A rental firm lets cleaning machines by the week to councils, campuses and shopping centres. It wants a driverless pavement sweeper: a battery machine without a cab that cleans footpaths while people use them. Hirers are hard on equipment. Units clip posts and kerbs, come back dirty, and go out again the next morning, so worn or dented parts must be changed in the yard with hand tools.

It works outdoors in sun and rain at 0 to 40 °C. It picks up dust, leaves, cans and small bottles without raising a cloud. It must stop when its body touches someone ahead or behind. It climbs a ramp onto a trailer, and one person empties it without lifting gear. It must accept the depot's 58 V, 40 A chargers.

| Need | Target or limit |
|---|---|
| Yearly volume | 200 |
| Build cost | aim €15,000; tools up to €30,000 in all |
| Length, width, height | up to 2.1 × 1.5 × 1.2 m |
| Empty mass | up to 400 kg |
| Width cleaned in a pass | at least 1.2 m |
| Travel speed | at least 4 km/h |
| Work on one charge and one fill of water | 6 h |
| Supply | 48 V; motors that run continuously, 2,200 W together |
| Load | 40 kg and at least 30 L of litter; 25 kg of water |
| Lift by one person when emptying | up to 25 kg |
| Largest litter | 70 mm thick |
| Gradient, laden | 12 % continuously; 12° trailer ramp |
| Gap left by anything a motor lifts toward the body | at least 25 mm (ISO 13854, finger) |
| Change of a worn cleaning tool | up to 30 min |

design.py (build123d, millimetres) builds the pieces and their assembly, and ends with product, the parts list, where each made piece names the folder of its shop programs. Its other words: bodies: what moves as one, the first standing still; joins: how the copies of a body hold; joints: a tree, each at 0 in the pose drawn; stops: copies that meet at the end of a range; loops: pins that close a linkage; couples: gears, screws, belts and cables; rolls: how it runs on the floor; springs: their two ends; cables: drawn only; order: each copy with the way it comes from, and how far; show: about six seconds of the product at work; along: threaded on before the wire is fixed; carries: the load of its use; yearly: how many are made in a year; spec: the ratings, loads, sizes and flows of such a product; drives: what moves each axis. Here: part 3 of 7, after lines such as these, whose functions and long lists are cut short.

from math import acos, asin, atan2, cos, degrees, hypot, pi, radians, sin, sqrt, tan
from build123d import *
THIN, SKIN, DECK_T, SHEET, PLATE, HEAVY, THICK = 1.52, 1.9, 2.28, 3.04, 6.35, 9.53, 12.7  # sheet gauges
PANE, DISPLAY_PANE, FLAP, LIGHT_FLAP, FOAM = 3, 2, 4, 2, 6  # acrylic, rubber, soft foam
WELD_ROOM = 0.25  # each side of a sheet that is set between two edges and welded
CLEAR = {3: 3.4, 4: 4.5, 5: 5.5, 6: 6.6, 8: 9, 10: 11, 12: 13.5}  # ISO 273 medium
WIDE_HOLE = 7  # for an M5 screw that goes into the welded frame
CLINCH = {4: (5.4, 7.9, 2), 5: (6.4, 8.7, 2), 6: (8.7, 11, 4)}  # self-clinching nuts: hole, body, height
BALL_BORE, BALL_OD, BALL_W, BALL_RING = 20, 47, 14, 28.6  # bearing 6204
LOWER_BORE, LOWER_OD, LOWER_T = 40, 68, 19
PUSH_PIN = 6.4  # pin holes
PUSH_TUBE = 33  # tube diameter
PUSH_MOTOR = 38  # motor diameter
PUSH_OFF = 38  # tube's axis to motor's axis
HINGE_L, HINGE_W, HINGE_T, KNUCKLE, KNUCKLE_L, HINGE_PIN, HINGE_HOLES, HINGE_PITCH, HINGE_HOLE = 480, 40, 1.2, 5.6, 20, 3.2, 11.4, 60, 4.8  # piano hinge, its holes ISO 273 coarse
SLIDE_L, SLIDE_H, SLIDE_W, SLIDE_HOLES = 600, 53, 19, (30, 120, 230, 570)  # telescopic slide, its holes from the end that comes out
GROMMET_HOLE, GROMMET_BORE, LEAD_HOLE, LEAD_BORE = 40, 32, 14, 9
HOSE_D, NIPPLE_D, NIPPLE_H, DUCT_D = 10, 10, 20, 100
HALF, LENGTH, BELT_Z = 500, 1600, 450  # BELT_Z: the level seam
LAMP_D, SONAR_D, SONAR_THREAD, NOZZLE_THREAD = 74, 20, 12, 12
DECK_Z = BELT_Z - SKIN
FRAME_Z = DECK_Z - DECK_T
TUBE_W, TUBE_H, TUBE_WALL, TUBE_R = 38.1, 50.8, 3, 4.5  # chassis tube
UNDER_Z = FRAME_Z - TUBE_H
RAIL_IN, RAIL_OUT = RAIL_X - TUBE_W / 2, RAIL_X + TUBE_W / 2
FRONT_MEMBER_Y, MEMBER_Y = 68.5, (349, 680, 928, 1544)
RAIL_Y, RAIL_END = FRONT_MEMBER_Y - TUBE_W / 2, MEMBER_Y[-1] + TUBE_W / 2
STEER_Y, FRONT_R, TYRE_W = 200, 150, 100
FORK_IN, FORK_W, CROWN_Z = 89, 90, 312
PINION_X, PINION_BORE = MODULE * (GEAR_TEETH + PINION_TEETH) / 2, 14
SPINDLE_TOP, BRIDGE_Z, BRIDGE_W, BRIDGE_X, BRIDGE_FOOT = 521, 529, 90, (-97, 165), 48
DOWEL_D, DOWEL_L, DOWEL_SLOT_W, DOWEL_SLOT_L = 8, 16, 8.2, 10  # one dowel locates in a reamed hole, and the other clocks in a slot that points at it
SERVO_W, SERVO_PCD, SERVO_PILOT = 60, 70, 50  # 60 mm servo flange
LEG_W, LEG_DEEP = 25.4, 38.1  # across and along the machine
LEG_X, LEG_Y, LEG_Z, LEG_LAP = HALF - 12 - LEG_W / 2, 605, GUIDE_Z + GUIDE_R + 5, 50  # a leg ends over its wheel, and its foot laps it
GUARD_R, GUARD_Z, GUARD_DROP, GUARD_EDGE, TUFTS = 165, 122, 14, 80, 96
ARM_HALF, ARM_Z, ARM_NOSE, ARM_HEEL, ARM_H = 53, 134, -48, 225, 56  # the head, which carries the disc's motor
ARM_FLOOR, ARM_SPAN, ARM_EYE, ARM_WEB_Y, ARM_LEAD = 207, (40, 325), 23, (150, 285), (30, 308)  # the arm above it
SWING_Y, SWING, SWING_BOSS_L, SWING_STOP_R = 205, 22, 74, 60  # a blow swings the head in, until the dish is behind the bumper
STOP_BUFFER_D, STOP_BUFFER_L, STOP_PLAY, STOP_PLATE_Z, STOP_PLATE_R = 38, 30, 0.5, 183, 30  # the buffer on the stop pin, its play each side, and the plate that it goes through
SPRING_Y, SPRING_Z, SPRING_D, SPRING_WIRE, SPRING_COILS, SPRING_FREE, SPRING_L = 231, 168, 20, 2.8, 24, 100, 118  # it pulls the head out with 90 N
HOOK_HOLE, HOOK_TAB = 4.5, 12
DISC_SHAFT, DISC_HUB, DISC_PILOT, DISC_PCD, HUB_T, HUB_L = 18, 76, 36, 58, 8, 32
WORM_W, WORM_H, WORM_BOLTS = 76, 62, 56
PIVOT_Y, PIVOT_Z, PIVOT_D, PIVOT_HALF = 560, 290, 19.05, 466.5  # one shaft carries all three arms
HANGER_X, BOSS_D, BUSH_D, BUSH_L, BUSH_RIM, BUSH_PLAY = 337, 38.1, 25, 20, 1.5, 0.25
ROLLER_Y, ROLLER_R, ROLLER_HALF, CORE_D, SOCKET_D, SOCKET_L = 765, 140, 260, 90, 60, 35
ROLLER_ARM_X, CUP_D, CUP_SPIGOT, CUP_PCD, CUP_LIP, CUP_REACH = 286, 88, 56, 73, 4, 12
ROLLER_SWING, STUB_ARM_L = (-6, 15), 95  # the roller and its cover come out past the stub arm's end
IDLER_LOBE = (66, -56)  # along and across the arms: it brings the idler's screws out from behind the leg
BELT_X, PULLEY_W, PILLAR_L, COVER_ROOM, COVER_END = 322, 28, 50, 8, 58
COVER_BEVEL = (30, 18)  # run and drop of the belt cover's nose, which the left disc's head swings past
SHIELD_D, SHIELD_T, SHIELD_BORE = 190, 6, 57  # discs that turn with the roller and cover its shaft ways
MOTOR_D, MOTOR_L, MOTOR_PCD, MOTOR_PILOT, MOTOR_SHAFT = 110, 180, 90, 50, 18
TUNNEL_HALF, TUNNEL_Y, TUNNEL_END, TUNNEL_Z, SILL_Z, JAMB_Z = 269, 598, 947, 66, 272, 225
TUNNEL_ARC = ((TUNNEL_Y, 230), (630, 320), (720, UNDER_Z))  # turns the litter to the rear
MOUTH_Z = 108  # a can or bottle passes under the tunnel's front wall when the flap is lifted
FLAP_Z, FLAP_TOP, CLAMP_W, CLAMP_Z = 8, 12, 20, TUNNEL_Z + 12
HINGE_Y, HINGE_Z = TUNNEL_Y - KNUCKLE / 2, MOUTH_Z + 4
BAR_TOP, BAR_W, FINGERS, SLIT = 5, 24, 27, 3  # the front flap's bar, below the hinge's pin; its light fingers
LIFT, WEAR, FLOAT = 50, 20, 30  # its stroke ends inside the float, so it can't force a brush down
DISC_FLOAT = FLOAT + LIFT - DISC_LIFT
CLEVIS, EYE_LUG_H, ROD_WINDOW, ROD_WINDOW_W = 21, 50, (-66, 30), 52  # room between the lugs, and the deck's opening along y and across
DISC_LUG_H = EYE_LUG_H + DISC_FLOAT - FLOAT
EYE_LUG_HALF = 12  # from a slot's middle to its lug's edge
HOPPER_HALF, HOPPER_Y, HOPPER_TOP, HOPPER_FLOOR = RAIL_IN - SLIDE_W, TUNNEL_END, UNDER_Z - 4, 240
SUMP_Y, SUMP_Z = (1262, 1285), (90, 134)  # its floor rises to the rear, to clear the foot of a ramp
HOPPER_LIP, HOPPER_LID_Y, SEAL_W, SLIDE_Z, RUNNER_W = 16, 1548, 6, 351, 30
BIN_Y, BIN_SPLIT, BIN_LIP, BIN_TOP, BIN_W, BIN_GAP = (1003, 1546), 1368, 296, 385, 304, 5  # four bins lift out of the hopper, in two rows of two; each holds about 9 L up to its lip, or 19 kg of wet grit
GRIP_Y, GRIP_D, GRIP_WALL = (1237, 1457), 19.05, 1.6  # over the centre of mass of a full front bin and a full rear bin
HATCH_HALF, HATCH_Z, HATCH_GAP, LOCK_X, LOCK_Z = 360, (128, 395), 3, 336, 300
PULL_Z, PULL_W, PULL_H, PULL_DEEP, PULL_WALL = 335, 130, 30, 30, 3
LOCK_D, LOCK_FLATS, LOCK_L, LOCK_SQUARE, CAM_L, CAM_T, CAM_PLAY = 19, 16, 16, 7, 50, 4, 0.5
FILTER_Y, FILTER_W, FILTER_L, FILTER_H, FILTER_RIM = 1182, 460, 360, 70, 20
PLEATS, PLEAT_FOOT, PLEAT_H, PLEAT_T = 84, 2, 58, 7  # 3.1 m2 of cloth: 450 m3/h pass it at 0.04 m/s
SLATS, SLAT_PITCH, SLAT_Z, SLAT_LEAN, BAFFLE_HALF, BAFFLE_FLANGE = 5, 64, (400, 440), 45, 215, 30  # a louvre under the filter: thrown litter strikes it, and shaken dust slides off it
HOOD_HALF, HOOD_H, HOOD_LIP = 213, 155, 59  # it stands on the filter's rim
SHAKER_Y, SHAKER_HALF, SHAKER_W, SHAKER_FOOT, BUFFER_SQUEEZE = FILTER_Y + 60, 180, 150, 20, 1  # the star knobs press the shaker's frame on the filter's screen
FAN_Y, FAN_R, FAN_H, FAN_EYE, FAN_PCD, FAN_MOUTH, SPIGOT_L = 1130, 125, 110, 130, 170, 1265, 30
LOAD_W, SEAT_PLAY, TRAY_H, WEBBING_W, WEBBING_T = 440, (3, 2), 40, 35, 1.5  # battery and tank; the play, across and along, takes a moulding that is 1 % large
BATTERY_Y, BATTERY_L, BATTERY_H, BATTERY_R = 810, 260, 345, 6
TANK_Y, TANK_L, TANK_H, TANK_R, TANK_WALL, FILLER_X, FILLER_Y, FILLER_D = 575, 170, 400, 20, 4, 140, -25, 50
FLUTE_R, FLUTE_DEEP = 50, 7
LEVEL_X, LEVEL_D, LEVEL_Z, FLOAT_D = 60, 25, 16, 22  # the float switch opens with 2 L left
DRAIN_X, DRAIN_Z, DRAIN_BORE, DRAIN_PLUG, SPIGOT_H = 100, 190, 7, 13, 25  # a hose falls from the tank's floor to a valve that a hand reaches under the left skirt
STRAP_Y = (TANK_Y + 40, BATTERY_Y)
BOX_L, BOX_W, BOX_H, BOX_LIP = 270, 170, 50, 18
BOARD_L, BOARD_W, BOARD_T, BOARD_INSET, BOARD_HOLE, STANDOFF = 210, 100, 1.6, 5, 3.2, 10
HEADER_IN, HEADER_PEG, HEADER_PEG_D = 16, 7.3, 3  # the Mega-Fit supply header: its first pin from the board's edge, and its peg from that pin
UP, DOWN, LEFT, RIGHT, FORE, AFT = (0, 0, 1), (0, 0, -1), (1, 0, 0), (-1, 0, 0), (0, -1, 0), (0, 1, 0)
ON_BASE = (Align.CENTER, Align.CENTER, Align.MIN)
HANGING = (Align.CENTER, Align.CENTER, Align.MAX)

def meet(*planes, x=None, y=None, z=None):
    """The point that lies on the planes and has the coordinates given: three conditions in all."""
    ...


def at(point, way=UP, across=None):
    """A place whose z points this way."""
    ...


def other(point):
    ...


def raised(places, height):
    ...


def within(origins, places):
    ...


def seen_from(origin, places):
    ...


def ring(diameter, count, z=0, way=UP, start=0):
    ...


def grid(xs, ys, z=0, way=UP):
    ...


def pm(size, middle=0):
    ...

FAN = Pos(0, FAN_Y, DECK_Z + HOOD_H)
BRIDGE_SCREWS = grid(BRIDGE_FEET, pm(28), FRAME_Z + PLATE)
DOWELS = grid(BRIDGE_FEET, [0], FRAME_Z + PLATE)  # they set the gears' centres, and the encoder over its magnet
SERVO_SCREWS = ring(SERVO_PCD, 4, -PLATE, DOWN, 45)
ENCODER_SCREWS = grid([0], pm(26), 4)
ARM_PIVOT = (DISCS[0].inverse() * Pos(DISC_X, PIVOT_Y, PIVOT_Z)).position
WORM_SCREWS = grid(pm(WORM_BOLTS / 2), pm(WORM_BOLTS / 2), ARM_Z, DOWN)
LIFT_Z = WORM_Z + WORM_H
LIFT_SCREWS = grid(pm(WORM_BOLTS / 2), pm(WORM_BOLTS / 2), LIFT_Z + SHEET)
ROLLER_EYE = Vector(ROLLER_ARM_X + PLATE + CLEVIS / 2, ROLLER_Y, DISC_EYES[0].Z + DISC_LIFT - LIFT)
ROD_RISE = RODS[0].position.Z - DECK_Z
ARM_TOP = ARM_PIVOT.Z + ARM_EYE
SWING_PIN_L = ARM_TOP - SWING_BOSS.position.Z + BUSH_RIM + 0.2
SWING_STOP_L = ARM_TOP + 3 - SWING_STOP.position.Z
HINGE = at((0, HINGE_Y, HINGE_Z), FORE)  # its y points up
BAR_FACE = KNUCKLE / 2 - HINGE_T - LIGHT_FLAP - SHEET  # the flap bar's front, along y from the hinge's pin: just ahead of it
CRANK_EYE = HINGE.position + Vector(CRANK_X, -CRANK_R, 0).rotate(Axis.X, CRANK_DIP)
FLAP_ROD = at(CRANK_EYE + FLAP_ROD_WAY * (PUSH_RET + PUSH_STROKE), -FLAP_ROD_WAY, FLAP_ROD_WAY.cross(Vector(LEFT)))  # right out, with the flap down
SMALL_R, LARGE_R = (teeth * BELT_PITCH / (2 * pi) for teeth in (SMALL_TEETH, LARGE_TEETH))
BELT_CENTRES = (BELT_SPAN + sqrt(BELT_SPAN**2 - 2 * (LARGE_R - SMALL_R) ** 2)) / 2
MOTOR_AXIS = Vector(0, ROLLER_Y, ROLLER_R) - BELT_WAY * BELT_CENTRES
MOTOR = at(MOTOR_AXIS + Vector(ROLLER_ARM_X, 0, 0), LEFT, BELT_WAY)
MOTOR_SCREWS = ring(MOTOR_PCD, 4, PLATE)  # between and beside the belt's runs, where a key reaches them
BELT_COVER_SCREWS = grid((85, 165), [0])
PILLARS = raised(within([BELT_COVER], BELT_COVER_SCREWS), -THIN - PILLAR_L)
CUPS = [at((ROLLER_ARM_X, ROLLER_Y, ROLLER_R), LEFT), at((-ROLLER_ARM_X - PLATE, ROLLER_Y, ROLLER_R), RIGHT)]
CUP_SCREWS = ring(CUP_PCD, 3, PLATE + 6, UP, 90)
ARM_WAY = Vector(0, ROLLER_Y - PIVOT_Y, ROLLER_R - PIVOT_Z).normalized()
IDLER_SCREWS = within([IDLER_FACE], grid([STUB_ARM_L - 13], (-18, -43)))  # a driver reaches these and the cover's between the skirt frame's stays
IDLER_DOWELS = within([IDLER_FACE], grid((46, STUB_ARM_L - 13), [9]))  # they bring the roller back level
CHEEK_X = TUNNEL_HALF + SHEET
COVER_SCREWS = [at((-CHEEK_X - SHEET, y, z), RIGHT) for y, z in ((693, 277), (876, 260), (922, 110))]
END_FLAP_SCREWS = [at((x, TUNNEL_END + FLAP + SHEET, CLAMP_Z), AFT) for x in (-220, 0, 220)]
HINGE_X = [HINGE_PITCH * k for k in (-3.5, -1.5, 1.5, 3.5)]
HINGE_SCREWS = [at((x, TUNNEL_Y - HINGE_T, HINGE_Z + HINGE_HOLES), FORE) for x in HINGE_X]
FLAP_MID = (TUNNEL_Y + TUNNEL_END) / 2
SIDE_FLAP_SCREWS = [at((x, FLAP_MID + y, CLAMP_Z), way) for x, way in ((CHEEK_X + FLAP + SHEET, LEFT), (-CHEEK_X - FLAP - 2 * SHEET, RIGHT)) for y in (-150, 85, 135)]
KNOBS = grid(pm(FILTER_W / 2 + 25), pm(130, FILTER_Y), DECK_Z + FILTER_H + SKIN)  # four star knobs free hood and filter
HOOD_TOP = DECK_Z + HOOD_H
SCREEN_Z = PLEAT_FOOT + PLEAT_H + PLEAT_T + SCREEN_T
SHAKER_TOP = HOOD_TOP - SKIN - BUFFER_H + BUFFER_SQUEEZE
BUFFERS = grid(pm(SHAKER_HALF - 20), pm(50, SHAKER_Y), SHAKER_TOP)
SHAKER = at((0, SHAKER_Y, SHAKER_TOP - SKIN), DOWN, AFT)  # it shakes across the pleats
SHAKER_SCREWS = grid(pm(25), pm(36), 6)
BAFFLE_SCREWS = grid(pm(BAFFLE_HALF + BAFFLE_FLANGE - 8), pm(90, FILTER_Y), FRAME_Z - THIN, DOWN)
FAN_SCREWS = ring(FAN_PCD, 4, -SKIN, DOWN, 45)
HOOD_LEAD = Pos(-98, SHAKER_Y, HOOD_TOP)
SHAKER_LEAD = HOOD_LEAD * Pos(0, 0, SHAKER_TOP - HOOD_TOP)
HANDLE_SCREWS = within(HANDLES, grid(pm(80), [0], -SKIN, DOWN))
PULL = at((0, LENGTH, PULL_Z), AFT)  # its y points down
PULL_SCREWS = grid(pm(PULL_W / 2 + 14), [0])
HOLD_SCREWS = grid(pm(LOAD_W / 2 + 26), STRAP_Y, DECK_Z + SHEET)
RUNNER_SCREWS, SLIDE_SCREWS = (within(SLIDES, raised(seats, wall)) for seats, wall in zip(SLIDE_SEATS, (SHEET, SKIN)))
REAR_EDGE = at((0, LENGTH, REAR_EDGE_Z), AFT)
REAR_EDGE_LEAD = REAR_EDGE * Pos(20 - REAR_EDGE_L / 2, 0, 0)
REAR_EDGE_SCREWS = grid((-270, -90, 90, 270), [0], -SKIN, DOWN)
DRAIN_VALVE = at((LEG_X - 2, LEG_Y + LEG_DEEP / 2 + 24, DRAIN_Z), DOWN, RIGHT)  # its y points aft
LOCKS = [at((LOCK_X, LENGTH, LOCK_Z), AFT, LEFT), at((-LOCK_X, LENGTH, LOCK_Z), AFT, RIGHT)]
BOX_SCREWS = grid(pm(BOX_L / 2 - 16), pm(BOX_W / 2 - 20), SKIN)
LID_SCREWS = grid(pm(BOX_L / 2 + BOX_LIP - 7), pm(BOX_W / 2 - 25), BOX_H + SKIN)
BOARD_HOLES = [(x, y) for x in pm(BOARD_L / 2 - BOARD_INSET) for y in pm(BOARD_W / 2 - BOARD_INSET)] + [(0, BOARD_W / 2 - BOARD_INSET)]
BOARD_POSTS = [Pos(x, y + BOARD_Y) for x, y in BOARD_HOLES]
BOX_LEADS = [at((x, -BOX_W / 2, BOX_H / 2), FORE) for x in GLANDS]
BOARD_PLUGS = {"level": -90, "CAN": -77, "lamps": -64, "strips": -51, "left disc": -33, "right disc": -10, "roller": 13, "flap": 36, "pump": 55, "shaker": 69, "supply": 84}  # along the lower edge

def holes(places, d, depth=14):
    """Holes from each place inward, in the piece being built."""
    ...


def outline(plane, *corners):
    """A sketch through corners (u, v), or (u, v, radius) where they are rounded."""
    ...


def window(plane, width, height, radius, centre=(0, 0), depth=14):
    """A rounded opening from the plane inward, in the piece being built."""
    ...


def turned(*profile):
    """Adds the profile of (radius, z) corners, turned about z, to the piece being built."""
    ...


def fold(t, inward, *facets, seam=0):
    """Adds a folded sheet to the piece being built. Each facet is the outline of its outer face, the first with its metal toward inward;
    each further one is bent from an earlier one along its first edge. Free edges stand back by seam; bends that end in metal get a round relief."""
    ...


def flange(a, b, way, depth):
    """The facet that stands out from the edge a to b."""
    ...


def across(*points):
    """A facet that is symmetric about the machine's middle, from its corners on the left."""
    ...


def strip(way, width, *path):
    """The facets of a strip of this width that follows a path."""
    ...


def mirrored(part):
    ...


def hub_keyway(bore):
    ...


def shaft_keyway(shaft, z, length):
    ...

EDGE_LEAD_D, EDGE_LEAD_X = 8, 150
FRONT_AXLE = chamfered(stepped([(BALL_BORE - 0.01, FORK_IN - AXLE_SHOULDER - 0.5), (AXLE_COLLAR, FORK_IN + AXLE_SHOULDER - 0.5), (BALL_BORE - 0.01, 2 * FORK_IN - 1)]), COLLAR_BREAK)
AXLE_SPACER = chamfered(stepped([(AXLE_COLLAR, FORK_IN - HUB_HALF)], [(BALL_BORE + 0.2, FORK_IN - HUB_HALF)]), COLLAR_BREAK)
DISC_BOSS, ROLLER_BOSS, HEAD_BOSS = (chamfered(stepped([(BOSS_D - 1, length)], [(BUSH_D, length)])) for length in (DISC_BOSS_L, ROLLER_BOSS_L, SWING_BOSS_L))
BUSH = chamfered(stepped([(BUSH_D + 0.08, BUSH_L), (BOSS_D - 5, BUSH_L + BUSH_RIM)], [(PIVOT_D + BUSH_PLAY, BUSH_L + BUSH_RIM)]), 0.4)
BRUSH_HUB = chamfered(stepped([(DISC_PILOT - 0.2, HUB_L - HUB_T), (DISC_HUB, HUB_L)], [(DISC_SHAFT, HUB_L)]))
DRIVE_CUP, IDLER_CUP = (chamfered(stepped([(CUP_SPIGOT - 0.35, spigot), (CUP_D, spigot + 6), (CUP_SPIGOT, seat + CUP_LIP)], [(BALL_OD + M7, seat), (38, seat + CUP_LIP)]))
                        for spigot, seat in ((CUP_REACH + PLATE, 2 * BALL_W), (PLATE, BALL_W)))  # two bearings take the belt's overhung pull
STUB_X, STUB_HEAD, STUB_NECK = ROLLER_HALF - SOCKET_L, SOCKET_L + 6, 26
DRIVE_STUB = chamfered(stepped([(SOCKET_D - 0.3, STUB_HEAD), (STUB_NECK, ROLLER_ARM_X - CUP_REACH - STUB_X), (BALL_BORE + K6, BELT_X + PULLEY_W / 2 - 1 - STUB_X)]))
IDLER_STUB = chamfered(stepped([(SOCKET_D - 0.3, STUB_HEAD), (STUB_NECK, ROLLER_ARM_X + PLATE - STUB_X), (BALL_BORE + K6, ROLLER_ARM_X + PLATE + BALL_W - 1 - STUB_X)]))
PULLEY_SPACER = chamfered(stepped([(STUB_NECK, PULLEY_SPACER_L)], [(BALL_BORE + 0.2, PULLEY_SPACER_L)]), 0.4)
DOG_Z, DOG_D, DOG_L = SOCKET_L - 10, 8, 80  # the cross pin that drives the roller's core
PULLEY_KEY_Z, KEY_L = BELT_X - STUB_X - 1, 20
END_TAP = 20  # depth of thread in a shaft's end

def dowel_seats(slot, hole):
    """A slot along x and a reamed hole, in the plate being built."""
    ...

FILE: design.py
def make_servo_bridge():
    with BuildPart() as bridge:
        (a, b), foot = BRIDGE_X, FRAME_Z + PLATE
        fold(PLATE, DOWN, *strip(AFT, BRIDGE_W, (a - BRIDGE_FOOT, 0, foot), (a, 0, foot), (a, 0, BRIDGE_Z), (b, 0, BRIDGE_Z), (b, 0, foot), (b + BRIDGE_FOOT, 0, foot)))
        holes(BRIDGE_SCREWS, CLEAR[8])
        dowel_seats(*DOWELS)  # the hole is reamed after bending, in a jig that stands in the servo's pilot hole
        holes([Pos(PINION_X, 0, BRIDGE_Z)], SERVO_PILOT + 0.15)
        holes(within([Pos(PINION_X, 0, BRIDGE_Z)], SERVO_SCREWS), CLEAR[5])
        holes([Pos(0, 0, BRIDGE_Z)], 24)
        holes(within([Pos(0, 0, BRIDGE_Z)], ENCODER_SCREWS), 4)  # M4
    return bridge.part


def make_crown():
    with BuildPart() as crown:
        with BuildSketch():
            RectangleRounded(2 * (FORK_IN + 2 * HEAVY), FORK_W, 6)
            Circle(LOWER_BORE / 2 + 0.1, mode=Mode.SUBTRACT)
        extrude(amount=THICK)
    return crown.part


def make_fork_plate():
    with BuildPart() as plate:
        top = CROWN_Z - FRONT_R
        extrude(outline(Plane.YZ, (-28, -30, 22), (28, -30, 22), (FORK_W / 2 - 6, top), (6 - FORK_W / 2, top)), amount=HEAVY / 2, both=True)
        holes([at((HEAVY, 0, 0), LEFT)], CLEAR[12], 20)
    return plate.part


def make_front_axle():
    with BuildPart() as axle:
        turned(*FRONT_AXLE)
        holes([at((0, 0, 0), DOWN), Pos(0, 0, 2 * FORK_IN - 1)], 12, END_TAP + 6)  # M12
    return axle.part


def make_axle_spacer():
    with BuildPart() as spacer:
        turned(*AXLE_SPACER)
    return spacer.part


def make_pivot_shaft():
    with BuildPart() as shaft:
        Cylinder(PIVOT_D / 2, 2 * PIVOT_HALF)
        holes([at((0, 0, -PIVOT_HALF), DOWN), Pos(0, 0, PIVOT_HALF)], 8, END_TAP)  # M8
    return shaft.part


def make_disc_boss():
    with BuildPart() as boss:
        turned(*DISC_BOSS)
    return boss.part


def make_roller_boss():
    with BuildPart() as boss:
        turned(*ROLLER_BOSS)
    return boss.part


def make_pivot_bush():
    with BuildPart() as bush:
        turned(*BUSH)
    return bush.part


def make_head_boss():
    with BuildPart() as boss:
        turned(*HEAD_BOSS)
    return boss.part


def make_swing_pin():
    with BuildPart() as pin:
        Cylinder(PIVOT_D / 2, SWING_PIN_L)
        holes([at((0, 0, -SWING_PIN_L / 2), DOWN), Pos(0, 0, SWING_PIN_L / 2)], 8, END_TAP)  # M8
    return pin.part


def make_swing_stop():  # welded into the arm's floor and web
    with BuildPart() as pin:
        Cylinder(PIVOT_D / 2, SWING_STOP_L)
        holes([at((0, 0, -SWING_STOP_L / 2), DOWN)], 8, END_TAP)  # M8
    return pin.part


def make_stop_plate():  # welded to the head's boss; turned over for the right side
    with BuildPart() as plate:
        with BuildSketch():
            Polygon((0, 0), *(Vector(0, SWING_STOP_R).rotate(Axis.Z, angle) for angle in (0, SWING)), align=None)
            offset(amount=STOP_PLATE_R)
            short = degrees(STOP_PLAY / SWING_STOP_R)
            SlotArc(CenterArc((0, 0), SWING_STOP_R, 90 + short, SWING - 2 * short, mode=Mode.PRIVATE), STOP_BUFFER_D + 2 * STOP_PLAY, mode=Mode.SUBTRACT)  # its ends are the head's stops
        extrude(amount=HEAVY / 2, both=True)
        holes([Pos(0, 0, HEAVY / 2)], BOSS_D - 0.7)
    return plate.part


def make_disc_arm():
    with BuildPart() as arm:
        eye = [ARM_PIVOT + Vector(0, ARM_EYE / cos(pi / 8), 0).rotate(Axis.X, 22.5 * k) for k in (-3, -1, 1, 3)]
        edge = [*((y, ARM_FLOOR) for y in ARM_SPAN), *map(yz, eye), (ARM_WEB_Y[0], ARM_TOP), (ARM_SPAN[0], ARM_FLOOR + 24)]
        cheek = [Vector(ARM_HALF, *p) for p in edge]
        fold(DECK_T, UP, across(*cheek[:2]), cheek, map(other, cheek))
        holes([at((ARM_HALF, *yz(ARM_PIVOT)), LEFT)], BOSS_D - 0.7, 2 * ARM_HALF + 1)  # the boss
        holes(grid([0], (SWING_Y, SWING_Y + SWING_STOP_R), ARM_FLOOR, DOWN), PIVOT_D + BUSH_PLAY, 4)
        holes([at((*ARM_LEAD, ARM_FLOOR), DOWN)], LEAD_HOLE, 4)
    return arm.part


def make_disc_head():
    with BuildPart() as head:
        low, high = pm(HOOK_TAB / 2, SPRING_Z)
        tab = [(ARM_HEEL, low), (SPRING_Y + 6, low), (SPRING_Y + 6, high), (ARM_HEEL, high)]  # for the spring
        cheek = [Vector(ARM_HALF, *p) for p in ((ARM_NOSE, ARM_Z), (ARM_HEEL, ARM_Z), *tab, (ARM_HEEL, ARM_Z + ARM_H), (ARM_NOSE, ARM_Z + ARM_H))]
        floor = across(*cheek[:2], (ARM_HALF - 12, ARM_HEEL, ARM_Z), (15, SWING_Y + 30, ARM_Z))
        fold(DECK_T, UP, floor, cheek, map(other, cheek), flange(cheek[0], other(cheek[0]), UP, ARM_H))
        holes([at((ARM_HALF, SPRING_Y, SPRING_Z), LEFT)], HOOK_HOLE, 2 * ARM_HALF + 1)
        holes([at((0, SWING_Y, ARM_Z), DOWN)], BOSS_D - 0.7, 5)  # the boss
        holes([at((0, 0, ARM_Z), DOWN)], 40.3, 5)
        holes(WORM_SCREWS, CLEAR[6], 5)
    return head.part


def make_spring_lug():
    with BuildPart() as lug:
        y, (low, high) = SPRING_Y + SPRING_L, pm(HOOK_TAB / 2, SPRING_Z)
        extrude(outline(Plane.YZ, (y - 6, low), (y + 18, low, 4), (y + 18, ARM_FLOOR - 8), (y - 27, ARM_FLOOR + 28), (y - 54, ARM_FLOOR + 28, 4), (y - 54, ARM_FLOOR + 5), (y + 6, high + 10), (y + 6, high), (y - 6, high)),
                amount=SHEET / 2, both=True)
        holes([at((SHEET, y, SPRING_Z), LEFT)], HOOK_HOLE)
    return lug.part


def make_swing_spring():
    with BuildPart() as spring:
        Cylinder(SPRING_D / 2, SPRING_L, align=ON_BASE)
        Cylinder(SPRING_D / 2 - SPRING_WIRE, SPRING_L, align=ON_BASE, mode=Mode.SUBTRACT)
    return spring.part


def make_arm_web():  # closes the arm, and holds the tops of swing pin and stop pin
    with BuildPart() as web:
        with Locations((0, sum(ARM_WEB_Y) / 2, ARM_TOP)):
            Box(2 * (ARM_HALF - DECK_T), ARM_WEB_Y[1] - ARM_WEB_Y[0], DECK_T, align=HANGING)
        holes(grid([0], (SWING_Y, SWING_Y + SWING_STOP_R), ARM_TOP), PIVOT_D + BUSH_PLAY)
    return web.part

def make_lift_plate():  # ties the gearbox to the boss
    with BuildPart() as plate:
        half, end = WORM_W / 2 + 2, SWING_Y + STOP_PLATE_R
        extrude(outline(Plane.XY, (-half, -WORM_W / 2, 6), (half, -WORM_W / 2, 6), (half, end, 20), (-half, end, 20)), amount=SHEET / 2, both=True)
        with BuildSketch():
            with Locations((0, SWING_Y / 2 + 8)):
                RectangleRounded(48, 120, 20)
        extrude(amount=SHEET, both=True, mode=Mode.SUBTRACT)
        holes([Pos(0, SWING_Y, SHEET)], BOSS_D - 0.4)  # it goes over the boss when both are coated
        holes(seen_from(Pos(0, 0, LIFT_Z), LIFT_SCREWS), CLEAR[6])
    return plate.part


def float_slot(eye, travel):
    """The arm hangs on the rod's pin at the top of this slot."""
    with BuildSketch(Plane.YZ.offset(eye.X)) as slot:
        with Locations((eye.Y, eye.Z - travel / 2)):
            SlotCenterToCenter(travel, PUSH_PIN, rotation=90)
    extrude(slot.sketch, amount=CLEVIS, both=True, mode=Mode.SUBTRACT)


def slotted_lug(height, travel):
    with BuildPart() as lug:
        extrude(outline(Plane.YZ, (-EYE_LUG_HALF, -height), (EYE_LUG_HALF, -height), (EYE_LUG_HALF, 11, 10), (-EYE_LUG_HALF, 11, 10)), amount=PLATE / 2, both=True)
        float_slot(Vector(), travel)
    return lug.part


def make_eye_lug():
    return slotted_lug(DISC_LUG_H, DISC_FLOAT)


def make_roller_lug():
    return slotted_lug(EYE_LUG_H, FLOAT)


def make_rod_lug():  # an arch over the deck's opening
    with BuildPart() as lug:
        front, rear, leg, foot = ROD_WINDOW[0] - 4, ROD_WINDOW[1] + 4, 14, 32
        extrude(outline(Plane.YZ, (front - foot, -ROD_RISE), (front, -ROD_RISE), (front, -3, 4), (-14, -11), (rear, -11, 4), (rear, -ROD_RISE), (rear + foot, -ROD_RISE), (rear + leg, 16, 20), (front - leg, 16, 20)),
                amount=PLATE / 2, both=True)
        holes([at((PLATE, 0, 0), LEFT)], PUSH_PIN)
    return lug.part


COLLAR_NOTCHES = [(0, PUSH_TUBE), (-PUSH_OFF, PUSH_MOTOR - 4)]


def make_rod_collar():  # two of these close the deck's opening round a push rod
    with BuildPart() as collar:
        with BuildSketch():
            with Locations((0, sum(ROD_WINDOW) / 2)):
                Rectangle(ROD_WINDOW_W / 2 + 12, ROD_WINDOW[1] - ROD_WINDOW[0] + 7, align=(Align.MIN, Align.CENTER))
            for y, d in COLLAR_NOTCHES:
                with Locations((0, y)):
                    Circle(d / 2, mode=Mode.SUBTRACT)
        extrude(amount=FOAM / 2, both=True)
    return collar.part


def end_washer(d, outside):
    with BuildPart() as washer:
        Cylinder(outside / 2, SHEET, align=ON_BASE)
        holes([Pos(0, 0, SHEET)], CLEAR[d])
    return washer.part


def make_pinion_washer():
    return end_washer(5, 22)


def make_hub_washer():
    return end_washer(6, 28)


def make_brush_hub():
    with BuildPart() as hub:
        turned(*BRUSH_HUB)
        hub_keyway(DISC_SHAFT)
        holes(ring(DISC_PCD, 3, HUB_L, UP, 90), 6, HUB_T + 1)  # M6
    return hub.part


def make_guard_dish():
    with BuildPart() as guard:
        with BuildSketch(Plane.XZ):
            with BuildLine():
                inner, lip = GUARD_R - GUARD_DROP, GUARD_DROP - THIN
                outer = CenterArc((inner, -GUARD_DROP), GUARD_DROP, 90 - GUARD_EDGE, GUARD_EDGE)
                under = CenterArc((inner, -GUARD_DROP), lip, 90 - GUARD_EDGE, GUARD_EDGE)
                Line(outer @ 0, under @ 0)
                Polyline(outer @ 1, (DISC_PILOT / 2 + 0.2, 0), (DISC_PILOT / 2 + 0.2, -THIN), under @ 1)
            make_face()
        revolve(axis=Axis.Z)
        holes(ring(DISC_PCD, 3, 0, UP, 90), CLEAR[6])
    return guard.part


def make_torque_tube():
    with BuildPart() as pipe:
        length = 2 * ROLLER_ARM_X + PLATE - HEAVY
        Cylinder(BOSS_D / 2, length)
        Cylinder(BOSS_D / 2 - TUBE_WALL, length, mode=Mode.SUBTRACT)
    return pipe.part


def yz(point):
    return point.Y, point.Z


def make_drive_arm():  # its lug narrows to the top, and clears the rod's case when lifted
    with BuildPart() as arm:
        (my, mz), (ey, ez) = yz(MOTOR_AXIS), yz(ROLLER_EYE)
        plane = Plane.YZ.offset(ROLLER_ARM_X)
        extrude(outline(plane, (my - 56, mz + 74, 8), (my - 78, mz - 54, 8), (ROLLER_Y + 50, ROLLER_R - 52, 45), (ROLLER_Y + 50, ROLLER_R + 40, 20), (ey + 26, ez - 50, 20), (ey + EYE_LUG_HALF, ez + 12, 10),
                        (ey - 30, ez + 12, 10), (PIVOT_Y + 40, PIVOT_Z - 10, 30), (PIVOT_Y + 24, PIVOT_Z + 30, 20), (PIVOT_Y - 26, PIVOT_Z + 30, 20)), amount=PLATE, dir=LEFT)
        with BuildSketch(Plane(MOTOR)):  # the motor slides in these to tension the belt
            SlotCenterToCenter(8, MOTOR_PILOT + 0.5)
            with Locations(*((p.position.X, p.position.Y) for p in MOTOR_SCREWS)):
                SlotCenterToCenter(8, CLEAR[8])
        extrude(amount=PLATE, mode=Mode.SUBTRACT)
        float_slot(ROLLER_EYE, FLOAT)
        holes(raised(CUPS[:1], PLATE), CUP_SPIGOT)
        holes(within(CUPS[:1], CUP_SCREWS) + raised(PILLARS, -THIN), 6)  # M6
        holes([at((ROLLER_ARM_X + PLATE, PIVOT_Y, PIVOT_Z), LEFT)], BUSH_D)
    return arm.part


def along_arm(x):
    """The plane of a roller arm: its x runs from the pivot to the roller."""
    return Plane((x, PIVOT_Y, PIVOT_Z), x_dir=ARM_WAY, z_dir=RIGHT)


def make_stub_arm():
    with BuildPart() as arm:
        extrude(outline(along_arm(-ROLLER_ARM_X - PLATE), (-28, -24, 24), (*IDLER_LOBE, 8), (STUB_ARM_L, IDLER_LOBE[1], 8), (STUB_ARM_L, 22, 8), (-28, 28, 26)), amount=HEAVY, dir=LEFT)
        holes(IDLER_SCREWS, 8, 20)  # M8
        holes(IDLER_DOWELS, DOWEL_D - 0.03, 20)  # reamed
        holes([at((-ROLLER_ARM_X - PLATE, PIVOT_Y, PIVOT_Z), RIGHT)], BUSH_D)
    return arm.part


def make_idler_arm():
    with BuildPart() as arm:
        reach = hypot(ROLLER_Y - PIVOT_Y, ROLLER_R - PIVOT_Z)
        extrude(outline(along_arm(-ROLLER_ARM_X - PLATE), (34, -22, 8), (*IDLER_LOBE, 8), (reach + 48, -54, 45), (reach + 48, 54, 45), (34, 22, 8)), amount=PLATE, dir=RIGHT)
        holes(IDLER_SCREWS, CLEAR[8])
        dowel_seats(*IDLER_DOWELS)
        holes(raised(CUPS[1:], PLATE), CUP_SPIGOT)
        holes(within(CUPS[1:], CUP_SCREWS), 6)  # M6
    return arm.part


COVER_STEP = (90 + degrees(asin((LARGE_R + COVER_ROOM - COVER_END) / BELT_CENTRES))) / 2
COVER_RIM = [Vector(BELT_CENTRES, 0) + Vector((LARGE_R + COVER_ROOM) / cos(radians(COVER_STEP / 2)), 0).rotate(Axis.Z, k * COVER_STEP) for k in (-1.5, -0.5, 0.5, 1.5)]


def make_belt_cover():  # closed all round, down to the back plate
    with BuildPart() as cover:
        depth, (run, drop) = PILLAR_L + THIN, COVER_BEVEL
        feet = [Vector(-COVER_END, y, -depth) for y in pm(COVER_END)]
        knees = [Vector(p.X, p.Y, -drop) for p in feet]
        ends = COVER_RIM[0], COVER_RIM[-1]
        brows = [Vector(p.X + run, p.Y + (end.Y - p.Y) * run / (end.X - p.X)) for p, end in zip(feet, ends)]
        sides = [[brow, end, end + Vector(DOWN) * depth, foot, knee] for brow, end, foot, knee in zip(brows, ends, feet, knees)]
        fold(THIN, DOWN, [*brows[::-1], *COVER_RIM], *sides, *(flange(a, b, DOWN, depth) for a, b in zip(COVER_RIM, COVER_RIM[1:])), [*brows, *knees[::-1]], [*knees, *feet[::-1]])
        holes(BELT_COVER_SCREWS, CLEAR[6])
    return cover.part


def make_belt_back():  # closes the cover where the arm doesn't
    with BuildPart() as back:
        corners = [(-COVER_END, COVER_END), (-COVER_END, -COVER_END), *((p.X, p.Y) for p in COVER_RIM)]
        extrude(outline(Plane.XY, *corners), amount=-THIN)
        window(Plane.XY, MOTOR_PCD + 24, MOTOR_PCD + 16, 30, (2, 0))
        holes([Pos(BELT_CENTRES, 0)], CUP_D + 2)
        holes(BELT_COVER_SCREWS, CLEAR[6])
    return back.part


def make_clevis_web():  # it ends at the foot of the slot, so that it passes the rod as the arm floats
    with BuildPart() as web:
        with BuildSketch(Plane.XZ):
            Rectangle(CLEVIS + PLATE, EYE_LUG_H - FLOAT, align=Align.MIN)
        extrude(amount=PLATE, dir=AFT)
    return web.part


def bearing_cup(profile, reach):
    with BuildPart() as cup:
        turned(*profile)
        holes(raised(CUP_SCREWS, reach), CLEAR[6], 7)
    return cup.part


def make_drive_cup():
    return bearing_cup(DRIVE_CUP, CUP_REACH)


def make_idler_cup():
    return bearing_cup(IDLER_CUP, 0)


def make_drive_stub():
    with BuildPart() as stub:
        turned(*DRIVE_STUB)
        shaft_keyway(BALL_BORE, PULLEY_KEY_Z, KEY_L)
        holes([at((0, SOCKET_D / 2, DOG_Z), AFT)], DOG_D, SOCKET_D + 1)
        holes([Pos(0, 0, max(z for _, z in DRIVE_STUB))], 6, END_TAP)  # M6
    return stub.part


def make_idler_stub():
    with BuildPart() as stub:
        turned(*IDLER_STUB)
        holes([at((0, SOCKET_D / 2, DOG_Z), AFT)], DOG_D, SOCKET_D + 1)
        holes([Pos(0, 0, max(z for _, z in IDLER_STUB))], 6, END_TAP)  # M6
    return stub.part


def make_pulley_spacer():
    with BuildPart() as spacer:
        turned(*PULLEY_SPACER)
    return spacer.part


def make_roller_shield():  # stretched over a stub's head
    with BuildPart() as shield:
        Cylinder(SHIELD_D / 2, SHIELD_T, align=ON_BASE)
        holes([Pos(0, 0, SHIELD_T)], SHIELD_BORE)
    return shield.part


# ---------------------------------------------------------------- broom tunnel, hopper, filter box, trays
def make_tunnel():
    with BuildPart() as tunnel:
        fold(SKIN, AFT, *strip(LEFT, 2 * TUNNEL_HALF, (0, TUNNEL_Y, MOUTH_Z), *((0, y, z) for y, z in TUNNEL_ARC), (0, TUNNEL_END, UNDER_Z)))
        holes(HINGE_SCREWS, CLINCH[4][0])
    return tunnel.part


def make_sill():
    with BuildPart() as sill:
        knee, lip, jamb = SILL_Z - 14, TUNNEL_HALF - 8, TUNNEL_HALF + WELD_ROOM
        edge = [(CHEEK_X, TUNNEL_Z), (CHEEK_X, JAMB_Z), (RAIL_IN, JAMB_Z), (RAIL_IN, UNDER_Z), (jamb, UNDER_Z), (jamb, knee)]  # the jambs close the hopper's mouth beside the tunnel
        fold(SKIN, FORE, across(*((x, TUNNEL_END, z) for x, z in edge)), flange((lip, TUNNEL_END, knee), (-lip, TUNNEL_END, knee), (0, -1, 1), 14))
        holes(END_FLAP_SCREWS, CLINCH[5][0])
    return sill.part


def cheek(x):
    front, rear = TUNNEL_Y - 12, TUNNEL_END - SKIN
    extrude(outline(Plane.YZ.offset(x), (front, TUNNEL_Z, 4), (rear, TUNNEL_Z), (rear, UNDER_Z), (MEMBER_Y[1] - 30, UNDER_Z, 4), (front, TUNNEL_ARC[0][1] + 20, 4)), amount=SHEET, dir=LEFT)


def shaft_way(x):
    """The slot in which the neck of a roller's stub swings, open at the foot."""
    r, reach, dip = STUB_NECK / 2 + 4, hypot(ROLLER_Y - PIVOT_Y, ROLLER_R - PIVOT_Z), degrees(asin(ARM_WAY.Z))
    low, high = dip + ROLLER_SWING[0], dip + ROLLER_SWING[1] + 3
    with BuildSketch(Plane.YZ.offset(x)) as way:
        with BuildLine():
            inner = CenterArc((PIVOT_Y, PIVOT_Z), reach - r, low - 1.5, high - low + 1.5)
            outer = CenterArc((PIVOT_Y, PIVOT_Z), reach + r, dip + 1, high - dip - 1)
            TangentArc(inner @ 1, outer @ 1, tangent=inner % 1)
            Polyline(inner @ 0, ((inner @ 0).X, 0), ((outer @ 0).X, 0), outer @ 0)
        make_face()
    extrude(way.sketch, amount=SHEET, dir=LEFT, mode=Mode.SUBTRACT)


def make_drive_cheek():
    with BuildPart() as plate:
        cheek(TUNNEL_HALF)
        shaft_way(TUNNEL_HALF)
        holes(SIDE_FLAP_SCREWS[:3], 5)  # M5
    return plate.part


def make_open_cheek():
    with BuildPart() as plate:
        cheek(-CHEEK_X)
        holes([at((-CHEEK_X, ROLLER_Y, ROLLER_R), RIGHT)], 2 * ROLLER_R + 8)
        holes(COVER_SCREWS, CLINCH[6][0])
        holes(SIDE_FLAP_SCREWS[3::2], 9, 20)  # room for the screws' tips
    return plate.part


def make_tunnel_cover():
    with BuildPart() as cover:
        x = -CHEEK_X - SHEET
        extrude(outline(Plane.YZ.offset(x), (TUNNEL_Y, TUNNEL_Z, 4), (TUNNEL_END - 4, TUNNEL_Z, 4), (TUNNEL_END - 4, 310, 10), (698, 310, 10), (TUNNEL_Y, 174, 10)), amount=SHEET, dir=LEFT)
        shaft_way(x)
        holes(COVER_SCREWS, CLEAR[6])
        holes(SIDE_FLAP_SCREWS[3:], 5)  # M5
    return cover.part


def flap_strip(length, height, thickness, screws, z, slot=0):
    """A strip on x, with its screws at z = 0."""
    with BuildPart() as part:
        with BuildSketch(Plane.XZ):
            with Locations((0, z)):
                RectangleRounded(length, height, 3)
            with Locations(*((x, 0) for x in screws)):
                SlotCenterToCenter(slot, CLEAR[5], rotation=90, mode=Mode.SUBTRACT) if slot else Circle(CLEAR[5] / 2, mode=Mode.SUBTRACT)
        extrude(amount=thickness, dir=FORE)
    return part.part


END_HOLES = [p.position.X for p in END_FLAP_SCREWS]
SIDE_HOLES = [p.position.Y - FLAP_MID for p in SIDE_FLAP_SCREWS[:3]]


def flap(length, screws):
    drop = CLAMP_Z - FLAP_Z
    return flap_strip(length, drop + FLAP_TOP, FLAP, screws, (FLAP_TOP - drop) / 2, 6)  # slotted for wear


FLAP_W = 2 * TUNNEL_HALF - 4
SLITS = [((x, FLAP_Z - HINGE_Z, 0), (x, -BAR_TOP - BAR_W - SLIT, 0), SLIT) for x in (FLAP_W * (k / FINGERS - 0.5) for k in range(1, FINGERS))]  # from, to, width


def make_front_flap():  # light litter parts its fingers; the lifter raises it for cans and bottles
    with BuildPart() as sheet:
        with BuildSketch():
            with Locations((0, -BAR_TOP)):
                RectangleRounded(FLAP_W, HINGE_Z - BAR_TOP - FLAP_Z, 3, align=(Align.CENTER, Align.MAX))
            with Locations(*((Vector(a) + Vector(b)) / 2 for a, b, _ in SLITS)):
                SlotCenterToCenter(SLITS[0][1][1] - SLITS[0][0][1], SLIT, rotation=90, mode=Mode.SUBTRACT)
        extrude(amount=LIGHT_FLAP)
        holes(grid(HINGE_X, [-HINGE_HOLES], LIGHT_FLAP), CLEAR[4])
    return sheet.part


def make_flap_bar():
    with BuildPart() as bar:
        with BuildSketch():
            with Locations((0, -BAR_TOP)):
                RectangleRounded(FLAP_W, BAR_W, 3, align=(Align.CENTER, Align.MAX))
        extrude(amount=SHEET)
        holes(grid(HINGE_X, [-HINGE_HOLES], SHEET), 4)  # M4
    return bar.part


def make_flap_crank():  # drawn about the hinge's pin
    with BuildPart() as crank:
        y, z = yz(CRANK_EYE - HINGE.position)
        extrude(outline(Plane.YZ, (BAR_FACE, -BAR_TOP - BAR_W), (BAR_FACE, -BAR_TOP), (y - 16, z + 2, 10), (y - 4, z - 16, 10)), amount=PLATE / 2, both=True)
        holes([at((PLATE, y, z), LEFT)], PUSH_PIN)
    return crank.part


def make_flap_rod_lug():
    with BuildPart() as lug:
        top = FRAME_Z - FLAP_ROD.position.Z
        extrude(outline(Plane.YZ, (-11, -11, 10), (11, -11, 10), (32, top), (-28, top)), amount=PLATE / 2, both=True)
        holes([at((PLATE, 0, 0), LEFT)], PUSH_PIN)
    return lug.part


def make_rear_flap():
    return flap(FLAP_W, END_HOLES)


def make_side_flap():
    return flap(TUNNEL_END - TUNNEL_Y - 8, SIDE_HOLES)


def make_end_clamp():
    return flap_strip(FLAP_W, CLAMP_W, SHEET, END_HOLES, 0)


def make_side_clamp():
    return flap_strip(TUNNEL_END - TUNNEL_Y - 8, CLAMP_W, SHEET, SIDE_HOLES, 0)


HATCH_Y = LENGTH - SKIN
TROUGH = [(HOPPER_Y, SILL_Z - 4), (HOPPER_Y, HOPPER_FLOOR), (SUMP_Y[0], HOPPER_FLOOR), (SUMP_Y[1], SUMP_Z[0]), (HATCH_Y, SUMP_Z[1])]
SUMP = Plane((0, *TROUGH[3]), x_dir=LEFT, z_dir=(0, SUMP_Z[0] - SUMP_Z[1], HATCH_Y - SUMP_Y[1])).offset(SKIN)
BIN_WALLS = pm(BIN_GAP / 2, BIN_SPLIT)  # where the front bins end and the rear bins begin
ROW_GUIDE_L, ROW_GUIDE_Z = HOPPER_HALF - 1.5 * SKIN - 2 * WELD_ROOM, meet(SUMP, x=0, y=BIN_SPLIT + SKIN / 2).Z
FRONT_BIN = [(BIN_Y[0], BIN_LIP), (BIN_Y[0], HOPPER_FLOOR + SKIN), (SUMP_Y[0] + 6, HOPPER_FLOOR + SKIN), *((y, meet(SUMP, x=0, y=y).Z) for y in (SUMP_Y[1] + 6, BIN_WALLS[0])), (BIN_WALLS[0], BIN_LIP)]
REAR_BIN = [(BIN_WALLS[1], BIN_LIP), *((y, meet(SUMP, x=0, y=y).Z) for y in (BIN_WALLS[1], BIN_Y[1])), (BIN_Y[1], BIN_TOP)]
THROAT = Vector(0, HOPPER_Y + SKIN + 1, SILL_Z - 5), Vector(0, BIN_Y[0] - 1.5, BIN_LIP)


def make_hopper_floor():
    with BuildPart() as floor:
        fold(SKIN, AFT, *strip(LEFT, 2 * (HOPPER_HALF - SKIN), *((0, y, z) for y, z in TROUGH)))
    return floor.part


def make_left_hopper_side():
    with BuildPart() as side:
        z = HOPPER_TOP - SKIN
        edge = [(HOPPER_Y, z), (HOPPER_Y, HOPPER_FLOOR - 4), (SUMP_Y[0] - 3, HOPPER_FLOOR - 4), (SUMP_Y[1] - 3, SUMP_Z[0] - 4), (HATCH_Y, SUMP_Z[1] - 4), (HATCH_Y, z)]
        fold(SKIN, RIGHT, [(HOPPER_HALF, *p) for p in edge], flange((HOPPER_HALF, HOPPER_Y, z), (HOPPER_HALF, HATCH_Y, z), LEFT, HOPPER_LIP))
        holes(SLIDE_SCREWS[:4], CLEAR[5], 3)
    return side.part


def make_right_hopper_side():
    return mirrored(make_left_hopper_side())


def make_hatch():
    with BuildPart() as hatch:
        with BuildSketch(Plane.XZ.offset(-HATCH_Y)):
            with Locations((0, sum(HATCH_Z) / 2)):
                RectangleRounded(2 * HATCH_HALF, HATCH_Z[1] - HATCH_Z[0], 3)
        extrude(amount=SKIN, dir=AFT)
        with BuildSketch(*(Plane(lock) for lock in LOCKS)):
            Circle(LOCK_D / 2 + 0.15)
            Rectangle(2 * LOCK_D, LOCK_FLATS + 0.3, mode=Mode.INTERSECT)
        extrude(amount=-SKIN, mode=Mode.SUBTRACT)
        window(Plane(PULL), PULL_W + 2 * PULL_WALL + 0.6, PULL_H + 2 * PULL_WALL + 0.6, 8, (0, PULL_H / 2 - PULL_WALL))
        holes(within([PULL], PULL_SCREWS), CLEAR[5])
        holes([REAR_EDGE_LEAD], EDGE_LEAD_D)
        holes(within([REAR_EDGE], REAR_EDGE_SCREWS), WIDE_HOLE)
    return hatch.part


def make_hopper_lid():  # closes the hopper behind the last cross member
    with BuildPart() as lid:
        x, y = HOPPER_HALF - SKIN, (HOPPER_LID_Y + HATCH_Y) / 2
        fold(SKIN, LEFT, *strip(AFT, HATCH_Y - HOPPER_LID_Y, (-x, y, HOPPER_TOP - 24), (-x, y, HOPPER_TOP), (x, y, HOPPER_TOP), (x, y, HOPPER_TOP - 24)))
    return lid.part


def make_throat():  # a ramp from the sill to the bins
    with BuildPart() as throat:
        Box(2 * (HOPPER_HALF - SKIN), (THROAT[1] - THROAT[0]).length, SKIN, align=(Align.CENTER, Align.MIN, Align.MIN))
    return throat.part


def make_bin_guide():  # stands in the sump between the bins, and leads each to its place
    with BuildPart() as guide:
        front, rear = (meet(SUMP, x=0, y=y) for y in (SUMP_Y[1] + 15, BIN_Y[1] - 5))
        extrude(outline(Plane.YZ, (front.Y, front.Z), (rear.Y, rear.Z), (rear.Y, BIN_LIP, 30), (front.Y, BIN_LIP, 30)), amount=SKIN / 2, both=True)
    return guide.part


def make_row_guide():  # stands between the front and the rear bin, on either side of the bin guide
    with BuildPart() as guide:
        Box(ROW_GUIDE_L, SKIN, BIN_LIP - ROW_GUIDE_Z, align=ON_BASE)
    return guide.part


def bin_floor(path):
    with BuildPart() as floor:
        fold(THIN, AFT, *strip(LEFT, BIN_W - 2 * THIN, *((0, y, z) for y, z in path)))
    return floor.part


def bin_side(path):
    with BuildPart() as side:
        extrude(outline(Plane.YZ, (path[0][0], BIN_TOP, 10), *((*corner, 3) for corner in path[1:-1]), (path[-1][0], BIN_TOP, 3)), amount=THIN / 2, both=True)
    return side.part


def make_front_bin_floor():
    return bin_floor(FRONT_BIN)


def make_rear_bin_floor():
    return bin_floor(REAR_BIN)


def make_front_bin_side():
    return bin_side(FRONT_BIN)


def make_rear_bin_side():
    return bin_side(REAR_BIN)


def make_bin_grip():
    with BuildPart() as grip:
        Cylinder(GRIP_D / 2, BIN_W - 2 * THIN)
        Cylinder(GRIP_D / 2 - GRIP_WALL, BIN_W, mode=Mode.SUBTRACT)
    return grip.part


def brush_strip(length, height):
    with BuildPart() as seal:
        Box(length, SEAL_W, height, align=ON_BASE)
    return seal.part


def make_hopper_seal():  # on a runner; it wipes the hopper's side
    return brush_strip(RAIL_END - HOPPER_Y, SLIDE_W)


def make_cross_seal():  # under the last cross member; it wipes the lid
    return brush_strip(2 * RAIL_IN - 2, UNDER_Z - HOPPER_TOP)


PLEAT_PITCH = (FILTER_W - 2 * FILTER_RIM + 2) / PLEATS


def make_shaker_frame():  # it hangs on rubber buffers, and its feet shake the filter's screen
    with BuildPart() as frame:
        (front, rear), foot = pm(SHAKER_W / 2, SHAKER_Y), DECK_Z + SCREEN_Z + SKIN
        path = (front - SHAKER_FOOT, foot), (front, foot), (front, SHAKER_TOP), (rear, SHAKER_TOP), (rear, foot), (rear + SHAKER_FOOT, foot)
        fold(SKIN, DOWN, *strip(LEFT, 2 * SHAKER_HALF, *((0, y, z) for y, z in path)))
        for x in (-115, 0, 115):  # the air passes through its legs
            window(Plane.XZ.offset(-front), 100, 30, 6, (x, (foot + SHAKER_TOP) / 2), SHAKER_W + 1)
        holes(BUFFERS, CLEAR[6], 3)
        holes([SHAKER_LEAD], LEAD_HOLE, 3)
        holes(within([SHAKER], SHAKER_SCREWS), 5)  # self-clinching studs
    return frame.part


def make_baffle_side():  # drawn about the filter's middle
    with BuildPart() as side:
        fold(THIN, DOWN, *strip(AFT, SLATS * SLAT_PITCH + 10, (BAFFLE_HALF + BAFFLE_FLANGE, 0, FRAME_Z), (BAFFLE_HALF, 0, FRAME_Z), (BAFFLE_HALF, 0, SLAT_Z[0] - 2)))
        holes(seen_from(Pos(0, FILTER_Y, 0), BAFFLE_SCREWS[2:]), CLEAR[5])
    return side.part


def make_baffle_slat():
    with BuildPart() as slat:
        Box(2 * BAFFLE_HALF, (SLAT_Z[1] - SLAT_Z[0]) / sin(radians(SLAT_LEAN)), THIN)
    return slat.part


def make_hood():
    with BuildPart() as hood:
        path = [(HOOD_HALF + HOOD_LIP, DECK_Z + FILTER_H + SKIN), (HOOD_HALF, DECK_Z + FILTER_H + SKIN), (HOOD_HALF, HOOD_TOP)]
        fold(SKIN, DOWN, *strip(AFT, FILTER_L, *((x, FILTER_Y, z) for x, z in path), *((-x, FILTER_Y, z) for x, z in path[::-1])))
        holes([FAN], FAN_EYE)
        holes(within([FAN], FAN_SCREWS), CLEAR[5])
        holes(KNOBS, CLEAR[8])
        holes(raised(BUFFERS, HOOD_TOP - SHAKER_TOP) + HANDLE_SCREWS, CLEAR[6], 3)
        holes([HOOD_LEAD], LEAD_HOLE)
    return hood.part


def make_hood_end():
    with BuildPart() as end:
        x, top = HOOD_HALF - SKIN, HOOD_H - FILTER_H - SKIN
        extrude(outline(Plane.XZ, (-x, 0), (x, 0), (x, top, 3), (-x, top, 3)), amount=SKIN / 2, both=True)
    return end.part


def tray(length):
    with BuildPart() as part:
        x, y = (size / 2 + play + SKIN for size, play in zip((LOAD_W, length), SEAT_PLAY))
        floor = across((x, -y, 0), (x, y, 0))
        fold(SKIN, UP, floor, *(flange(a, b, UP, TRAY_H) for a, b in zip(floor, floor[1:] + floor[:1])))
        for side in (-1, 1):
            window(Plane.XY.offset(SKIN), LOAD_W / 2 - 60, length - 70, 15, (side * (LOAD_W / 4 - 7), 0))
    return part.part


def hold_down(height, radius):
    """A webbing strap, ratcheted tight over a load with edges of this radius, between two end plates."""
    foot, top = LOAD_W / 2 + 12, SKIN + height
    run, rise = foot - LOAD_W / 2 + radius, top - radius
    lean = atan2(run, rise) - asin(radius / hypot(run, rise))
    with BuildPart() as part:
        for grow, mode in ((WEBBING_T, Mode.ADD), (0, Mode.SUBTRACT)):
            x, corner = foot + grow / cos(lean), LOAD_W / 2 - radius + (radius + grow) * tan(pi / 4 - lean / 2)
            extrude(outline(Plane.XZ, (-x, 0), (x, 0), (corner, top + grow, radius + grow), (-corner, top + grow, radius + grow)), amount=WEBBING_W / 2, both=True, mode=mode)
        with Locations(*((side * (foot + 13), 0, 0) for side in (-1, 1))):
            Box(26, WEBBING_W + 6, SHEET, align=ON_BASE)
        with Locations((-100, 0, top + WEBBING_T)):
            Box(90, WEBBING_W + 6, 22, align=ON_BASE)  # ratchet
        holes(seen_from(Pos(0, STRAP_Y[0], DECK_Z), HOLD_SCREWS[::2]), CLEAR[6])
    return part.part


def make_battery_tray():
    return tray(BATTERY_L)


def make_tank_tray():
    return tray(TANK_L)


def make_battery_strap():
    return hold_down(BATTERY_H, BATTERY_R)


def make_tank_strap():
    return hold_down(TANK_H, TANK_R)


TANK_FILLER, TANK_OVERFLOW, TANK_OUTLET, TANK_INLET = (Pos(x, FILLER_Y, TANK_H) for x in (FILLER_X, 0, -FILLER_X / 2, -FILLER_X))
TANK_LEVEL, TANK_DRAIN = Pos(LEVEL_X, FILLER_Y, TANK_H), at((DRAIN_X, 0, 0), DOWN)


def tank_body(inset=0):
    with BuildPart() as body:
        with Locations((0, 0, TANK_H / 2)):
            Box(LOAD_W - 2 * inset, TANK_L - 2 * inset, TANK_H - 2 * inset)
        fillet(body.edges(), TANK_R - inset)
        with GridLocations(LOAD_W / 3, TANK_L + 2 * (FLUTE_R - FLUTE_DEEP), 2, 2):  # flutes stiffen the wide walls
            Cylinder(FLUTE_R + inset, TANK_H, align=ON_BASE, mode=Mode.SUBTRACT)
    return body.part

def make_tank():
    with BuildPart() as tank:
        add(tank_body())
        add(tank_body(TANK_WALL), mode=Mode.SUBTRACT)
        holes([TANK_FILLER], FILLER_D)
        holes([TANK_LEVEL], LEVEL_D)
        holes([TANK_OVERFLOW, TANK_OUTLET, TANK_INLET, TANK_DRAIN], NIPPLE_D)
    return tank.part


def make_drain_tab():  # welded behind the left leg; drawn about the valve
    with BuildPart() as tab:
        (left, right), root = pm(LEG_W / 2 - TUBE_R, DRAIN_VALVE.position.X - LEG_X), LEG_Y + LEG_DEEP / 2 - DRAIN_VALVE.position.Y
        extrude(outline(Plane.XY, (left, root), (right, root), (14, -8, 10), (14, 14, 8), (-14, 14, 8), (-14, -8, 10)), amount=SHEET, dir=DOWN)
        holes([Pos(0, 0, 0)], SONAR_THREAD + 0.3)
    return tab.part


def make_board_box():
    with BuildPart() as box:
        x, y = BOX_L / 2, BOX_W / 2
        ends = [flange((s * x, -y, 0), (s * x, y, 0), UP, BOX_H - SKIN) for s in (-1, 1)]
        lips = [flange((s * x, 10 - y, BOX_H - SKIN), (s * x, y - 10, BOX_H - SKIN), (s, 0, 0), BOX_LIP) for s in (-1, 1)]
        fold(SKIN, UP, across((x, -y, 0), (x, y, 0)), *ends, *lips, *(flange((-x, s * y, 0), (x, s * y, 0), UP, BOX_H - SKIN) for s in (-1, 1)))
        holes(BOX_SCREWS, CLEAR[4])
        holes(raised(BOARD_POSTS, SKIN), 4.2)  # self-clinching standoffs
        holes(LID_SCREWS, CLINCH[5][0])
        holes(BOX_LEADS, 22)
    return box.part


def make_box_lid():
    with BuildPart() as lid:
        with BuildSketch():
            RectangleRounded(BOX_L + 2 * BOX_LIP + 4, BOX_W + 2, 5)
        extrude(amount=SKIN)
        holes(raised(LID_SCREWS, -BOX_H), CLEAR[5])
    return lid.part


def make_board():
    with BuildPart() as board:
        with BuildSketch():
            Rectangle(BOARD_L, BOARD_W)
            with Locations(*BOARD_HOLES):
                Circle(BOARD_HOLE / 2, mode=Mode.SUBTRACT)
            with Locations((BOARD_PLUGS["supply"], HEADER_IN - HEADER_PEG - BOARD_W / 2)):
                Circle(HEADER_PEG_D / 2, mode=Mode.SUBTRACT)
        extrude(amount=BOARD_T)
    return board.part


# ---------------------------------------------------------------- standard parts
def shank(d, length):
    turned((0, 0), (0, -length), (d / 2 - 0.6, -length), (d / 2, 0.6 - length), (d / 2, 0))


def hexagon(flats, z, height, mode=Mode.ADD):
    with BuildSketch(Plane.XY.offset(z)) as sketch:
        RegularPolygon(flats / 2, 6, major_radius=False)
    extrude(sketch.sketch, amount=height, mode=mode)
